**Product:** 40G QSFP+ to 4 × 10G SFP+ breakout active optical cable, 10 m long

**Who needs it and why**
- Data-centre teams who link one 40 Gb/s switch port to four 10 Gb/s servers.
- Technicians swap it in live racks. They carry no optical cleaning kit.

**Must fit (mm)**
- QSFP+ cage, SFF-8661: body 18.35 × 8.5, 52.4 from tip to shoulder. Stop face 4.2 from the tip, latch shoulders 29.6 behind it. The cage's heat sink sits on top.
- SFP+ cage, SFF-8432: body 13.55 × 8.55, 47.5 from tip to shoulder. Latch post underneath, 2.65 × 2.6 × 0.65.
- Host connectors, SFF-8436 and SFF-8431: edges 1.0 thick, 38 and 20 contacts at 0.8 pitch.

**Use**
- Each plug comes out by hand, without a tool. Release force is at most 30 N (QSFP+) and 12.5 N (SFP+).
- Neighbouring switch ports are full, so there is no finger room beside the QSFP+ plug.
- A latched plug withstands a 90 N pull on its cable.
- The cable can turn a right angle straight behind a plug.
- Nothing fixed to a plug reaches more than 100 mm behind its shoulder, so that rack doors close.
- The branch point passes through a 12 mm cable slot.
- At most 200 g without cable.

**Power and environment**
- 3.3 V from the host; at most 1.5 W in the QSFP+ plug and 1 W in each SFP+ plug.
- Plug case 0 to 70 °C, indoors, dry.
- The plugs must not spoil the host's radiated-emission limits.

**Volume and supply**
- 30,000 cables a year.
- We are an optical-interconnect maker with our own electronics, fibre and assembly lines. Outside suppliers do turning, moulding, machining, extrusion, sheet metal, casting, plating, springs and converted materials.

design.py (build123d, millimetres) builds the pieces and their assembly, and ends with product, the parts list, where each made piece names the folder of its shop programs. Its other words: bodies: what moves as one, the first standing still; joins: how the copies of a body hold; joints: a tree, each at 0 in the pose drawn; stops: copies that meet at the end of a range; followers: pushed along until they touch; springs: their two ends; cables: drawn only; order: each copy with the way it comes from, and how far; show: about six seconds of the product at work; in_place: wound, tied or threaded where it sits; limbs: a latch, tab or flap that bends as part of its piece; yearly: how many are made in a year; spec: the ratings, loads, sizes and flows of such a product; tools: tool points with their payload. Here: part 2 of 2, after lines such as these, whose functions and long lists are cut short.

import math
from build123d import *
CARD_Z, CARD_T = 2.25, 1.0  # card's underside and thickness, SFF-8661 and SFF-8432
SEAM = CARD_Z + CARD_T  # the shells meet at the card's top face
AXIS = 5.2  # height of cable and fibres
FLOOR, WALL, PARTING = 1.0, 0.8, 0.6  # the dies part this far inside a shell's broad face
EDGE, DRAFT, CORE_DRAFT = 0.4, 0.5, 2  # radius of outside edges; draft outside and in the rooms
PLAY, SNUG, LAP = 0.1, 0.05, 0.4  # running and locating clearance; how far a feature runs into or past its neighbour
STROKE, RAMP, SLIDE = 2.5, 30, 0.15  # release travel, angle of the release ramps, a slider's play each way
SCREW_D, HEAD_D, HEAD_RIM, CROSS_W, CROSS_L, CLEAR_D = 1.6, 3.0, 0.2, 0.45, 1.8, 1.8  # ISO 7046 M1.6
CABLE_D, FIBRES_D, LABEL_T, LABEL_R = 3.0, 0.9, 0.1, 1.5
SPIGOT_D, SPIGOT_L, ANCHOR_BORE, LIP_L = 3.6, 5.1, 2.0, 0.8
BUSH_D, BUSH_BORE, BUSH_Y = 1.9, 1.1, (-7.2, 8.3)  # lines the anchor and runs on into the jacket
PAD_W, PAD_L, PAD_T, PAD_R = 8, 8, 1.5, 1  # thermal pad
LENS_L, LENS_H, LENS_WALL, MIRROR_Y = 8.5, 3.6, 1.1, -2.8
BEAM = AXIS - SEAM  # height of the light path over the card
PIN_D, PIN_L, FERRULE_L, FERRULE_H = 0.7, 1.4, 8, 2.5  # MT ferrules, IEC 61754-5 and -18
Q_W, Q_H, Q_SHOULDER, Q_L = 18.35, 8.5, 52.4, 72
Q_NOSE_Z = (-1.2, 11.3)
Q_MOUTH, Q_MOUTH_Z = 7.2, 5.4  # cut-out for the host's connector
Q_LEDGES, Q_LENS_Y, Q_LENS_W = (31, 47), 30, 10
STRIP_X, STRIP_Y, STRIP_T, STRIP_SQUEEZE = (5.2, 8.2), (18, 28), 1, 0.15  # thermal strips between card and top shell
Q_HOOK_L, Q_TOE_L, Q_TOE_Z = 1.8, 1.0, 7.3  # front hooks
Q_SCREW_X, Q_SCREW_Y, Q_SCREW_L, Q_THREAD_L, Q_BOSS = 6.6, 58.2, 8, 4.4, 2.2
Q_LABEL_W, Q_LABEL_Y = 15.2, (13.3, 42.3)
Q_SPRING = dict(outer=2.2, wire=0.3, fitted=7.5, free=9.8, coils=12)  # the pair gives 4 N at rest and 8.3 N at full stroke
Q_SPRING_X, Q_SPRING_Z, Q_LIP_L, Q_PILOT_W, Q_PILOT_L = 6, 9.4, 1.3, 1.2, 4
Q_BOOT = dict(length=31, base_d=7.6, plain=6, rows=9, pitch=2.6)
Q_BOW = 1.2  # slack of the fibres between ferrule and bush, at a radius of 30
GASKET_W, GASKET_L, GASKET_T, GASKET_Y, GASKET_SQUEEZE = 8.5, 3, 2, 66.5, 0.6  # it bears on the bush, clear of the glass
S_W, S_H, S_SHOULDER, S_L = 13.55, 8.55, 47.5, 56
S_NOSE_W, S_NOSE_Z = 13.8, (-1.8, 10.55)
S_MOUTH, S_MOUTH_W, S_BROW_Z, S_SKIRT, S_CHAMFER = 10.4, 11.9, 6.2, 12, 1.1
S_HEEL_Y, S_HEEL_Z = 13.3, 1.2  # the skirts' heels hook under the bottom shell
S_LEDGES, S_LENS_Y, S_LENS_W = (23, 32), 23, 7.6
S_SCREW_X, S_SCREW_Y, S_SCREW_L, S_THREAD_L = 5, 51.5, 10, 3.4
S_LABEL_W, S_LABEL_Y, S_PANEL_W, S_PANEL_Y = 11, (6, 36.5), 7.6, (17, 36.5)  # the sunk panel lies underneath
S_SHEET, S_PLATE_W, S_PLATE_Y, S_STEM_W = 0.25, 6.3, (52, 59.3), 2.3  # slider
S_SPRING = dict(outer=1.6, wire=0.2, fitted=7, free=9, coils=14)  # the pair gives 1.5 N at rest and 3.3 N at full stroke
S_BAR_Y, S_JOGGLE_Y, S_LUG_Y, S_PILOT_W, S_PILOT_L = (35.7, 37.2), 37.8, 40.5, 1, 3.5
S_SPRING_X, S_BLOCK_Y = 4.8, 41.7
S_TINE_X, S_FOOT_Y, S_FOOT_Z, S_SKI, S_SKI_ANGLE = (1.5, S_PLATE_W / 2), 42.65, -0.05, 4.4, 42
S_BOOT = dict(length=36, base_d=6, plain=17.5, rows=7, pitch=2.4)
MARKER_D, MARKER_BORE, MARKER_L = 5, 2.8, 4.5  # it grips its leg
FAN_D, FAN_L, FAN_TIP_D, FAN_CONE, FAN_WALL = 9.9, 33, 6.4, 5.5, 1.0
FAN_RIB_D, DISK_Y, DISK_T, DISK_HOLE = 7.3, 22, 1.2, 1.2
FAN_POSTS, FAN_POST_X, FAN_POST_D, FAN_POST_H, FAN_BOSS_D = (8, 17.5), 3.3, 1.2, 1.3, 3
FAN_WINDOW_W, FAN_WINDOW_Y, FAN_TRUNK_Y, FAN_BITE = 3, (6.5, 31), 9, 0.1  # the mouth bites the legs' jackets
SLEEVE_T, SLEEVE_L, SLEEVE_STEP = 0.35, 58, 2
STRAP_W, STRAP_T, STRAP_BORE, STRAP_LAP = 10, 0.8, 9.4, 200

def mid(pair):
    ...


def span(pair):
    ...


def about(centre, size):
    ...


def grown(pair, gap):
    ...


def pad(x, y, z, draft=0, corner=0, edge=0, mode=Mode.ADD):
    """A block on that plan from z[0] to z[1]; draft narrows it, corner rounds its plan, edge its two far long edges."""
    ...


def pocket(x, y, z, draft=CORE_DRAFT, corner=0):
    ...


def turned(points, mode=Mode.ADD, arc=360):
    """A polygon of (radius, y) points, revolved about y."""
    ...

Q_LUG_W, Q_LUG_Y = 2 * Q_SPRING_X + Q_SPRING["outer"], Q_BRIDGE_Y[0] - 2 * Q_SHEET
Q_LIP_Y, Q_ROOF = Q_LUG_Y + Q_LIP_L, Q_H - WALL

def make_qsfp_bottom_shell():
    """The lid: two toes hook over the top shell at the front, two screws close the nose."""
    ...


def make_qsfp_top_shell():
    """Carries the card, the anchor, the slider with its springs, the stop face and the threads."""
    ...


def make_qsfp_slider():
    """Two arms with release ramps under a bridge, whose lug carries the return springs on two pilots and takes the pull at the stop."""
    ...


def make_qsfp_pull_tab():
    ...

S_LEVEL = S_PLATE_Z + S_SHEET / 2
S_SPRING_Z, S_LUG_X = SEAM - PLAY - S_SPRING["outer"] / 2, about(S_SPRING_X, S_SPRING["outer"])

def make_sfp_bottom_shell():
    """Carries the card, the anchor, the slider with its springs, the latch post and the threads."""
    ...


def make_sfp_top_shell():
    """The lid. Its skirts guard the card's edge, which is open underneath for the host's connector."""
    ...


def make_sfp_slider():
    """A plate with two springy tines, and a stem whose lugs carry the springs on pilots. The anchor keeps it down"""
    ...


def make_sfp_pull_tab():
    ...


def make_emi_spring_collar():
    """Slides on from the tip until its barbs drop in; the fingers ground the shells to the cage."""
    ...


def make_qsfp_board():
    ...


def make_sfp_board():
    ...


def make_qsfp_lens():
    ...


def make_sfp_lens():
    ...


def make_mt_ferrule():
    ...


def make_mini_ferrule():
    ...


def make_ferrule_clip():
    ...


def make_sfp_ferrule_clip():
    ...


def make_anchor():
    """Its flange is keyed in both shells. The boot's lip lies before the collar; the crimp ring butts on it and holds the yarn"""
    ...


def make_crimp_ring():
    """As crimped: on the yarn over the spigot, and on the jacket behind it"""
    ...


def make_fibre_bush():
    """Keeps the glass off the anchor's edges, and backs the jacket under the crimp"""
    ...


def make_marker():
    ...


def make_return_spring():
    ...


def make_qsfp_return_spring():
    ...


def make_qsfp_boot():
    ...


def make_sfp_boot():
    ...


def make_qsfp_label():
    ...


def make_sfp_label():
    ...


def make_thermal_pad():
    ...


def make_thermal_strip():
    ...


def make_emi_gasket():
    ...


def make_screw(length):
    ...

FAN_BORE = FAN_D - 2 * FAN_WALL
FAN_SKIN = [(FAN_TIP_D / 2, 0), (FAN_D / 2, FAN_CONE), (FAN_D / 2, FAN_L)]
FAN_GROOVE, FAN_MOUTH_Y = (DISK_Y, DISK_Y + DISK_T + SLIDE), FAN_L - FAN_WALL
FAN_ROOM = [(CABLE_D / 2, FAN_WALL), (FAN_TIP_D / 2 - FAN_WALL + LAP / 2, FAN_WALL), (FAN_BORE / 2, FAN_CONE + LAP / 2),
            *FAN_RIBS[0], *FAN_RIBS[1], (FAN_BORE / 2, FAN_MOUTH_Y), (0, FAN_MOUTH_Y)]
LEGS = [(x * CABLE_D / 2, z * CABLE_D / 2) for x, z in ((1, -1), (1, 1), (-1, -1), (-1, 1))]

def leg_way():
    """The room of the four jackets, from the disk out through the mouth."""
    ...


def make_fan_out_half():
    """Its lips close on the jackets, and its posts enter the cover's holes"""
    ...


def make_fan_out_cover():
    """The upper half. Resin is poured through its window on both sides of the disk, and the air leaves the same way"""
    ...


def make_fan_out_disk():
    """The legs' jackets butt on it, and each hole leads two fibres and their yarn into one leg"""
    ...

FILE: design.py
def make_potting():
    """Thixotropic epoxy that locks the yarn, and 8 mm or more of each of the five jackets"""
    with BuildPart() as resin:
        turned([*FAN_ROOM, (0, FAN_TRUNK_Y), (CABLE_D / 2, FAN_TRUNK_Y)])
        pad(FAN_WINDOW_W, FAN_WINDOW_Y, (FAN_D / 2 - LAP, CABLE_D), DRAFT, PAD_R)
        turned([(0, FAN_GROOVE[0]), *[(FAN_BORE / 2, y) for y in FAN_GROOVE], (0, FAN_GROOVE[1])], Mode.SUBTRACT)
        leg_way()
        for y in FAN_POSTS:
            pocket((FAN_POST_X - FAN_BOSS_D / 2, FAN_D), about(y, FAN_BOSS_D), about(0, FAN_D), 0)
    return resin.part

def make_shrink_sleeve():
    neck = FAN_L + SLEEVE_STEP
    with BuildPart() as sleeve:
        inside = [*FAN_SKIN, (FAN_RIB_D / 2, neck)]
        turned([*inside, *[(r + SLEEVE_T, y) for r, y in inside[::-1]]])
        for skin, mode in (SLEEVE_T, Mode.ADD), (0, Mode.SUBTRACT):  # the neck shrinks onto the four legs
            for y, side, corner in (neck, FAN_RIB_D, FAN_RIB_D / 2 - SNUG), (SLEEVE_L, 2 * CABLE_D, CABLE_D / 2):
                with BuildSketch(Plane.XZ.offset(-y)):
                    RectangleRounded(side + 2 * skin, side + 2 * skin, corner + skin)
            loft(mode=mode)
    return sleeve.part


def make_strap():
    with BuildPart() as strap:
        for layer, arc in enumerate((360, STRAP_LAP)):
            r = (STRAP_BORE / 2 + layer * STRAP_T, STRAP_BORE / 2 + (layer + 1) * STRAP_T)
            turned([(r[0], -STRAP_W / 2), (r[1], -STRAP_W / 2), (r[1], STRAP_W / 2), (r[0], STRAP_W / 2)], arc=arc)
    return strap.part


Q_LEAN = math.degrees(math.atan2(Q_NOSE_Z[1] - Q_H, Q_SHOULDER))
S_LEAN, S_LIFT = math.degrees(math.atan2(-S_NOSE_Z[0], S_SHOULDER - S_CHAMFER)), 1.1
S_FIRST, S_NEXT, S_TURNS = (65, 0.5), (14.4, 2.4), (0.6, 1.2, 1.4, 1.8)
MARKER_GAPS, MARKER_TURNS = (3, 3, 0.5, 0.5), (-5, -5, 0, 0)
QSFP = Pos(-90, 0) * Rot(Q_LEAN, 0, 0) * Pos(0, 0, Q_H) * Rot(0, 180, 0)
SFPS = [Pos(S_FIRST[0] + k * S_NEXT[0], S_FIRST[1] + k * S_NEXT[1] + S_L) * Rot(0, 0, turn) * Pos(0, S_CHAMFER - S_L)
        * Rot(S_LEAN + S_LIFT * (1 - k % 2), 0, 0) * Pos(0, -S_CHAMFER) for k, turn in enumerate(S_TURNS)]
FAN_OUT = Pos(-37.7, 98.4, FAN_D / 2 + SLEEVE_T) * Rot(0, 0, 36)
STRAP = Pos(9.8, 249.5, STRAP_BORE / 2 + STRAP_T) * Rot(0, 0, -99)
ENDS = [at * Pos(0, S_L, AXIS) for at in SFPS] + [QSFP * Pos(0, Q_L, AXIS)]
MARKERS = [at * Pos(0, S_BOOT["length"]) * Rot(0, 0, turn / 2) * Pos(0, gap) * Rot(0, 0, turn / 2)
           for at, gap, turn in zip(ENDS, MARKER_GAPS, MARKER_TURNS)]
ALONG_Y, SIDES = Rot(-90, 0, 0), (1, -1)
S_OPTICS, Q_OPTICS = [at * Pos(0, S_LENS_Y, SEAM) for at in SFPS], QSFP * Pos(0, Q_LENS_Y, SEAM)
S_SEATS = [at * Pos(side * S_SPRING_X, S_LUG_Y, S_SPRING_Z) for at in SFPS for side in SIDES]
Q_SEATS = [QSFP * Pos(side * Q_SPRING_X, Q_LIP_Y, Q_SPRING_Z) for side in SIDES]


def copies(piece, places):
    return [at * piece for at in places]

if __name__ == "__main__":
    assembly = Compound(children=[
        QSFP * make_qsfp_bottom_shell(),  # QSFP bottom shell-1
        QSFP * make_qsfp_top_shell(),  # QSFP top shell-1
        QSFP * make_qsfp_slider(),  # QSFP latch slider-1
        QSFP * make_qsfp_pull_tab(),  # QSFP pull tab-1
        QSFP * Pos(0, 0, CARD_Z) * make_qsfp_board(),  # QSFP board-1
        Q_OPTICS * make_qsfp_lens(),  # QSFP lens-1
        Q_OPTICS * Pos(0, 0, BEAM) * make_mt_ferrule(),  # MT ferrule-1
        Q_OPTICS * make_ferrule_clip(),  # Ferrule clip-1
        QSFP * Pos(0, GASKET_Y, Q_ROOF - GASKET_T) * make_emi_gasket(),  # EMI gasket-1
        *copies(make_thermal_strip(), [QSFP * Pos(s * mid(STRIP_X), mid(STRIP_Y), SEAM - STRIP_SQUEEZE) for s in SIDES]),  # Thermal strip
        *copies(make_qsfp_return_spring(), [at * ALONG_Y for at in Q_SEATS]),  # QSFP return spring
        ENDS[4] * make_qsfp_boot(),  # QSFP boot-1
        QSFP * Pos(0, mid(Q_LABEL_Y)) * make_qsfp_label(),  # QSFP label-1
        *copies(make_screw(Q_SCREW_L), [QSFP * Pos(s * Q_SCREW_X, Q_SCREW_Y, Q_NOSE_Z[0]) * Rot(180, 0, 0) for s in SIDES]),  # QSFP screw
        *copies(make_sfp_bottom_shell(), SFPS),  # SFP bottom shell
        *copies(make_sfp_top_shell(), SFPS),  # SFP top shell
        *copies(make_sfp_slider(), SFPS),  # SFP latch slider
        *copies(make_sfp_pull_tab(), SFPS),  # SFP pull tab
        *copies(make_emi_spring_collar(), SFPS),  # EMI spring collar
        *copies(make_sfp_board(), [at * Pos(0, 0, CARD_Z) for at in SFPS]),  # SFP board
        *copies(make_sfp_lens(), S_OPTICS),  # SFP lens
        *copies(make_mini_ferrule(), [at * Pos(0, 0, BEAM) for at in S_OPTICS]),  # Mini ferrule
        *copies(make_sfp_ferrule_clip(), S_OPTICS),  # SFP ferrule clip
        *copies(make_sfp_boot(), ENDS[:4]),  # SFP boot
        *copies(make_sfp_label(), [at * Pos(0, mid(S_LABEL_Y), S_H - LABEL_T) for at in SFPS]),  # SFP label
        *copies(make_screw(S_SCREW_L), [at * Pos(s * S_SCREW_X, S_SCREW_Y, S_NOSE_Z[1]) for at in SFPS for s in SIDES]),  # SFP screw
        *copies(make_marker(), [at * ALONG_Y for at in MARKERS]),  # Marker
        *copies(make_return_spring(), [at * ALONG_Y for at in S_SEATS]),  # Return spring
        *copies(make_thermal_pad(), [at * Pos(0, -LENS_L / 2, FLOOR - SEAM) for at in (*S_OPTICS, Q_OPTICS)]),  # Thermal pad
        *copies(make_anchor(), ENDS),  # Anchor
        *copies(make_crimp_ring(), ENDS),  # Crimp ring
        *copies(make_fibre_bush(), [at * Pos(0, BUSH_Y[0]) * ALONG_Y for at in ENDS]),  # Fibre bush
        FAN_OUT * make_fan_out_half(),  # Fan-out half-1
        FAN_OUT * Rot(0, 180, 0) * make_fan_out_cover(),  # Fan-out cover-1
        FAN_OUT * Pos(0, DISK_Y) * ALONG_Y * make_fan_out_disk(),  # Fan-out disk-1
        FAN_OUT * make_potting(),  # Potting-1
        FAN_OUT * make_shrink_sleeve(),  # Shrink sleeve-1
        STRAP * Rot(0, 170, 0) * make_strap(),  # Strap-1
    ])


TRUNK_OUT = [(-89, 136, 9.5), (-86.5, 166, 9.2), (-80.5, 193, 8.5), (-65.5, 220, 5), (-41, 239.5, 3.5), (-16, 246.8, 4.5)]
TRUNK_BACK = [(34, 237, 3), (58, 217, 1.5), (76, 190, 1.5), (82.5, 160, 1.5), (77, 133, 1.5), (63, 112.5, 1.5), (44, 97, 1.5),
              (22, 89, 1.5), (0, 88, 1.5), (-21, 91, 3)]
BUNDLE_OUT = [(-80.5, 161, 4.3), (-85, 181, 3), (-82, 204, 3), (-66.5, 229, 3.3), (-41.5, 245.5, 4), (-16, 251.5, 5)]
BUNDLE_BACK = [(35, 244, 4.5), (60, 227.5, 3.3), (79.5, 202.5, 3)]
LEG_RUNS = [[(86.5, 165, 2), (77.5, 132, 5.5)], [(88.7, 165, 5.3), (85.5, 130, 7)],
            [(91, 168, 1.7), (94, 132, 5.5)], [(95.5, 178, 4.7), (105, 140, 5)]]
STRAP_SHIFT = -1.1


def point(place, *at):
    return tuple((place * Pos(*at)).position)


def way(place, *direction):
    return tuple(Vector(point(place, *direction)) - place.position)


def stage(place, at, sense=1):
    """A point of a cable that runs along the y of `place`."""
    return ["frame", point(place, *at), way(place, 0, sense, 0)]


def free_run(first, points, last):
    """Cable points between two stages, each heading from the point before to the point after."""
    line = [Vector(p) for p in (first[1], *points, last[1])]
    return [first, *[["frame", tuple(b), tuple((c - a).normalized())] for a, b, c in zip(line, line[1:], line[2:])], last]


def beside(start, points, end, x, z):
    """The middle line of the bundle, shifted to the right by x and up by z."""
    line = [Vector(p) for p in (start, *points, end)]
    return [b + (c - a).cross(Vector(0, 0, 1)).normalized() * x + Vector(0, 0, z) for a, b, c in zip(line, line[1:], line[2:])]


def trunk():
    strap = stage(STRAP, (CABLE_D, 0, 0))
    return [stage(ENDS[4], (0, SPIGOT_L, 0)), *free_run(stage(ENDS[4], (0, Q_BOOT["length"], 0)), TRUNK_OUT, strap),
            *free_run(strap, TRUNK_BACK, stage(FAN_OUT, (0, 0, 0)))[1:], stage(FAN_OUT, (0, FAN_TRUNK_Y, 0))]


def leg(k):
    x, z = LEGS[k]
    neck, strap = stage(FAN_OUT, (x, SLEEVE_L, z)), stage(STRAP, (x + STRAP_SHIFT, 0, z))
    back = beside(strap[1], BUNDLE_BACK, LEG_RUNS[2][0], x, z) + LEG_RUNS[k]
    return [stage(FAN_OUT, (x, DISK_Y + DISK_T, z)), *free_run(neck, beside(neck[1], BUNDLE_OUT, strap[1], x, z), strap),
            *free_run(strap, back, stage(MARKERS[k], (0, MARKER_L, 0), -1))[1:], stage(MARKERS[k], (0, 0, 0), -1),
            *[stage(ENDS[k], (0, y, 0), -1) for y in (S_BOOT["length"], SPIGOT_L)]]


def bare_fibres():
    """From each ferrule through its anchor into the jacket, and from the trunk through the disk into each leg.
    The eight of the QSFP+ plug are glued into their bush, which takes their pull, and bow slack from there to the ferrule.
    An SFP+ plug's two slide in their bush, and pull less than the clip presses."""
    for optics, end in zip(S_OPTICS, ENDS):
        yield [stage(optics, (0, FERRULE_L, BEAM)), stage(end, (0, BUSH_Y[1], 0))]
    free = (Q_LENS_Y + FERRULE_L, Q_L + BUSH_Y[0])
    yield [stage(QSFP, (0, y, AXIS + bow)) for y, bow in ((free[0], 0), (mid(free), Q_BOW), (free[1], 0), (Q_L + BUSH_Y[1], 0))]
    for x, z in LEGS:
        yield [stage(FAN_OUT, at) for at in ((x / 3, FAN_TRUNK_Y, z / 3), (x, DISK_Y, z), (x, DISK_Y + DISK_T, z))]


def made(name, material, finish, **more):
    return {name: {"folder": name.lower().replace(" ", "_").replace("-", "_"), "material": material, "finish": finish, **more}}


def screw(length):
    return {"bought": f"ISO 7046 countersunk screw M1.6x{length}, with locking patch", "material": "stainless steel 304",
            "finish": "stainless steel", "threads": [{"male": True, "d": SCREW_D, "pitch": 0.35, "from": [0, 0, -1], "to": [0, 0, -length]}]}


def threads(x, y, depth):
    return [{"male": False, "d": SCREW_D, "pitch": 0.35, "from": [s * x, y, SEAM], "to": [s * x, y, SEAM + depth]} for s in SIDES]


def put(place, direction, travel, *names):
    return {"put": list(names), "from": way(place, *direction), "travel": travel}


def swing(place, pivot, angle):
    return {"at": point(place, *pivot), "axis": way(place, 1, 0, 0), "angle": angle}


UP, DOWN, REAR, FRONT = (0, 0, 1), (0, 0, -1), (0, 1, 0), (0, -1, 0)
PLUGS = [("SFP", n, n, SFPS[n - 1]) for n in (1, 2, 3, 4)] + [("QSFP", 1, 5, QSFP)]  # kind, its number, number among all, place


def optics_of(kind, n):
    return (f"Mini ferrule-{n}", f"SFP ferrule clip-{n}") if kind == "SFP" else ("MT ferrule-1", "Ferrule clip-1")


def springs_of(kind, n):
    return [f"{'Return' if kind == 'SFP' else 'QSFP return'} spring-{2 * n - k}" for k in (1, 0)]


def plug_steps(kind, n, k, at):
    """Sub-assemblies of one plug, then the plug. Card and anchor, tied by their fibres, are laid into one shell together, and an
    empty lid is hooked on."""
    own = lambda name: f"{kind} {name}-{n}"
    ferrule, clip = optics_of(kind, n)
    screws, pad = (f"{kind} screw-{2 * n - 1}", f"{kind} screw-{2 * n}"), put(at, UP, 10, f"Thermal pad-{k}")
    cable_end, release = ("@" + own("optics"), "@" + own("relief")), "@" + own("release")
    groups = [{"group": own("relief"), "steps": [{"put": [f"Anchor-{k}"]}, put(at, REAR, 20, f"Fibre bush-{k}"),
                                                 put(at, REAR, 10, f"Crimp ring-{k}")]},
              {"group": own("optics"), "steps": [{"put": [own("board")]}, put(at, UP, 8, own("lens")), put(at, REAR, PIN_L + LAP, ferrule),
                                                 put(at, UP, 6, clip)]},
              {"group": own("release"), "steps": [{"put": [own("latch slider")]}, put(at, REAR, 10, own("pull tab")),
                                                  put(at, REAR, Q_PILOT_L + LAP, *springs_of(kind, n))]}]
    swung = lambda name, y, z, angle, *moves: {"put": [name], "turn": swing(at, (0, y, z), angle), "path": [way(at, *move) for move in moves]}
    if kind == "SFP":
        steps = [{"put": [own("bottom shell")]}, pad, put(at, UP, 12, release), put(at, UP, 10, *cable_end),
                 swung(own("top shell"), S_HEEL_Y, S_HEEL_Z, 10, (0, S_SKIRT - S_HEEL_Y - 2 * PLAY, 0), (0, 0, 12)), put(at, UP, 12, *screws),
                 put(at, FRONT, 50, f"EMI spring collar-{n}"), put(at, UP, 5, own("label"))]
    else:
        groups += [{"group": own("lid"), "steps": [{"put": [own("bottom shell")]}, pad]}]
        steps = [{"put": [own("top shell")]}, swung(release, Q_LUG_Y, Q_NOSE_Z[1], 35, (0, 1.5, 1.5), (0, 45, 0)),
                 put(at, DOWN, 10, "Thermal strip-1", "Thermal strip-2", "EMI gasket-1"), put(at, DOWN, 10, *cable_end),
                 swung("@" + own("lid"), Q_MOUTH, Q_TOE_Z, -8, (0, Q_TOE_L - 2 * PLAY, 0), (0, 0, -12)), put(at, DOWN, 10, *screws),
                 put(at, DOWN, 5, own("label"))]
    return [*groups, {"group": own("plug"), "steps": [*steps, put(at, REAR, 40, own("boot"))]}]


def plug_joins(kind, n, k, at):
    own = lambda name: f"{kind} {name}-{n}"
    joins = [[own("pull tab"), own("latch slider"), "overmould"], [own("lens"), own("board"), "glue"],
             [optics_of(kind, n)[1], own("lens"), "snap"], [f"Crimp ring-{k}", f"Anchor-{k}", "crimp"],
             [own("boot"), f"Crimp ring-{k}", "press"], [f"Fibre bush-{k}", f"Anchor-{k}", "glue"],
             [f"Thermal pad-{k}", own("bottom shell"), "glue"]]  # pads and strips stick by their own tack and are squeezed by the card
    if kind == "SFP":
        return joins + [[own("label"), own("top shell"), "glue"], [f"EMI spring collar-{n}", own("bottom shell"), "snap"]]
    return joins + [[own("label"), own("bottom shell"), "glue"],
                    *[[soft, own("top shell"), "glue"] for soft in ("EMI gasket-1", "Thermal strip-1", "Thermal strip-2")]]


def latch(kind, n):
    return f"{kind} latch {n}"


def tine(n, side):
    x = grown(about(side * mid(S_TINE_X), span(S_TINE_X)), PLAY)
    return {"name": f"tine {n}{'R' if side > 0 else 'L'}", "of": f"SFP latch slider-{n}", "range": [0, 11],
            "box": [[x[0], S_BAR_Y[1] + 1, -1], [x[1], S_PLATE_Y[0], SEAM]],
            "at": point(SFPS[n - 1], mid(x), S_PLATE_Y[0], S_LEVEL), "axis": way(SFPS[n - 1], 1, 0, 0)}


TINES = [tine(n, side) for n in (1, 2, 3, 4) for side in SIDES]

product = {
    "name": "40G QSFP+ to 4 x 10G SFP+ breakout active optical cable",
    "yearly": 30000,
    "pieces": {
        **made("QSFP bottom shell", "zinc", "silver nickel plate"),
        **made("QSFP top shell", "zinc", "silver nickel plate", threads=threads(Q_SCREW_X, Q_SCREW_Y, Q_THREAD_L)),
        **made("QSFP latch slider", "stainless steel 304", "stainless steel"),  # half-hard strip
        **made("QSFP pull tab", "TPU", "#e8a03c plastic"),  # both tabs are of a hard grade, about Shore 65 D
        **made("QSFP board", "FR4", "green"),
        **made("QSFP lens", "PPSU", "clear"),
        **made("Ferrule clip", "stainless spring steel 301", "stainless steel", flexible=True),
        **made("QSFP return spring", "stainless steel 304", "stainless steel"),  # hard-drawn spring wire
        **made("Thermal strip", "silicone", "#8fa3b5 rubber"),  # a soft, ceramic-filled gap pad
        **made("EMI gasket", "foam", "grey foam"),  # conductive and self-adhesive
        **made("QSFP boot", "TPE", "black plastic"),
        **made("QSFP label", "PET", "white plastic"),
        **made("SFP bottom shell", "zinc", "silver nickel plate", threads=threads(S_SCREW_X, S_SCREW_Y, -S_THREAD_L)),
        **made("SFP top shell", "zinc", "silver nickel plate"),
        **made("SFP latch slider", "stainless spring steel 301", "stainless steel"),
        **made("SFP pull tab", "TPU", "black plastic"),
        **made("EMI spring collar", "stainless spring steel 301", "stainless steel", flexible=True),
        **made("SFP board", "FR4", "green"),
        **made("SFP lens", "PPSU", "clear"),
        **made("SFP ferrule clip", "stainless spring steel 301", "stainless steel", flexible=True),
        **made("SFP boot", "TPE", "black plastic"),
        **made("SFP label", "PET", "white plastic"),
        **made("Marker", "PVC", "#f5b40a plastic"),
        **made("Return spring", "stainless steel 304", "stainless steel"),  # hard-drawn spring wire
        **made("Thermal pad", "silicone", "#8fa3b5 rubber"),  # a soft, ceramic-filled gap pad
        **made("Anchor", "zinc", "silver nickel plate"),
        **made("Crimp ring", "brass C260", "brass", set=True),
        **made("Fibre bush", "PA6", "white plastic"),
        **made("Fan-out half", "PC-ABS V0", "black plastic"),
        **made("Fan-out cover", "PC-ABS V0", "black plastic"),
        **made("Fan-out disk", "PC-ABS V0", "black plastic"),
        "MT ferrule": {"bought": "MT ferrule, 12 fibres, multimode", "material": "PPS-GF40", "finish": "dark grey plastic"},
        "Mini ferrule": {"bought": "mini-MT ferrule, 2 fibres, multimode", "material": "PPS-GF40", "finish": "dark grey plastic"},
        "QSFP screw": screw(Q_SCREW_L),
        "SFP screw": screw(S_SCREW_L),
        "Potting": {"bought": "epoxy potting resin", "material": "resin", "finish": "black plastic"},
        "Shrink sleeve": {"bought": "thin-wall heat-shrink tube 12/4", "material": "rubber", "finish": "#262626 rubber"},
        "Strap": {"bought": "hook-and-loop tape 10 wide", "material": "fabric", "finish": "black fabric"},
    },
    "bodies": {"frame": [], **{latch(kind, n): [f"{kind} latch slider-{n}", f"{kind} pull tab-{n}"] for kind, n, k, at in PLUGS}},
    "joins": [*[join for plug in PLUGS for join in plug_joins(*plug)],
              ["Fan-out cover-1", "Fan-out half-1", "glue"], ["Potting-1", "Fan-out half-1", "glue"],
              ["Shrink sleeve-1", "Fan-out half-1", "press"]],  # shrunk on by heat
    "joints": [{"name": latch(kind, n), "type": "slide", "on": "frame", "moves": latch(kind, n), "at": point(at, 0, S_L, AXIS),
                "axis": way(at, *REAR), "range": [0, STROKE]} for kind, n, k, at in PLUGS],
    "stops": [{"joint": latch(kind, n), "at": end,
               "between": [f"{kind} latch slider-{n}", f"{kind} {'bottom' if kind == 'SFP' else 'top'} shell-{n}"]}
              for kind, n, k, at in PLUGS for end in (0, STROKE)],
    "limbs": TINES,
    "followers": [{"joint": limb["name"], "between": [limb["name"], limb["of"].replace("latch slider", "top shell")], "toward": -1}
                  for limb in TINES],
    "springs": [{"copy": name, "from": [latch(kind, n), point(seat, 0, 0, 0)], "to": ["frame", point(seat, 0, coils["fitted"], 0)]}
                for kind, n, k, at in PLUGS for coils in [S_SPRING if kind == "SFP" else Q_SPRING]
                for name, seat in zip(springs_of(kind, n), (S_SEATS + Q_SEATS)[2 * k - 2:])],
    "cables": [*[{"d": CABLE_D, "finish": "#62f2cf plastic", "through": line} for line in (trunk(), *map(leg, range(4)))],
               *[{"d": FIBRES_D, "finish": "white plastic", "through": line} for line in bare_fibres()]],
    "order": [{"group": "fan-out",
               "steps": [{"put": ["Fan-out half-1"]}, put(FAN_OUT, UP, 10, "Fan-out disk-1"), put(FAN_OUT, UP, 10, "Fan-out cover-1"),
                         {"put": ["Potting-1"], "in_place": "poured"}, {"put": ["Shrink sleeve-1"], "in_place": "threaded"}]},
              *[step for plug in PLUGS for step in plug_steps(*plug)], {"put": ["@fan-out"]},
              *[put(at, FRONT, 10, f"Marker-{n}") for n, at in enumerate(MARKERS, 1)],
              *[{"put": [plug], "from": UP, "travel": 20} for plug in ("@QSFP plug-1", *[f"@SFP plug-{n}" for n in (2, 4, 1, 3)])],
              {"put": ["Strap-1"], "in_place": "wound"}],
    "show": [{"move": {latch("QSFP", 1): STROKE}, "seconds": 1}, {"move": {latch("QSFP", 1): 0}, "seconds": 0.5},
             *[{"move": {latch("SFP", n): end}, "seconds": seconds} for n in (1, 2, 3, 4) for end, seconds in ((STROKE, 0.7), (0, 0.4))]],
    "spec": {"mates": [["QSFP top shell-1", "QSFP module"], ["SFP top shell-2", "SFP module"], ["MT ferrule-1", "MT ferrule"]],
             # The SFP+ plugs are alike, and each comes out by its own tab as the QSFP+ plug does
             "swap": {"pull": way(QSFP, *REAR), "grip": "QSFP pull tab-1", "release": latch("QSFP", 1), "tools": False},
             "loads": [*[{"on": f"Anchor-{k}", "newtons": 90, "way": way(at, *REAR)} for kind, n, k, at in PLUGS],
                       {"joint": latch("QSFP", 1), "newtons": 30}, {"joint": latch("SFP", 2), "newtons": 12.5}],
             "volts": 3.3, "watts": 5.5},  # at most: 1.5 in the QSFP+ plug and 1 in each SFP+ plug
}
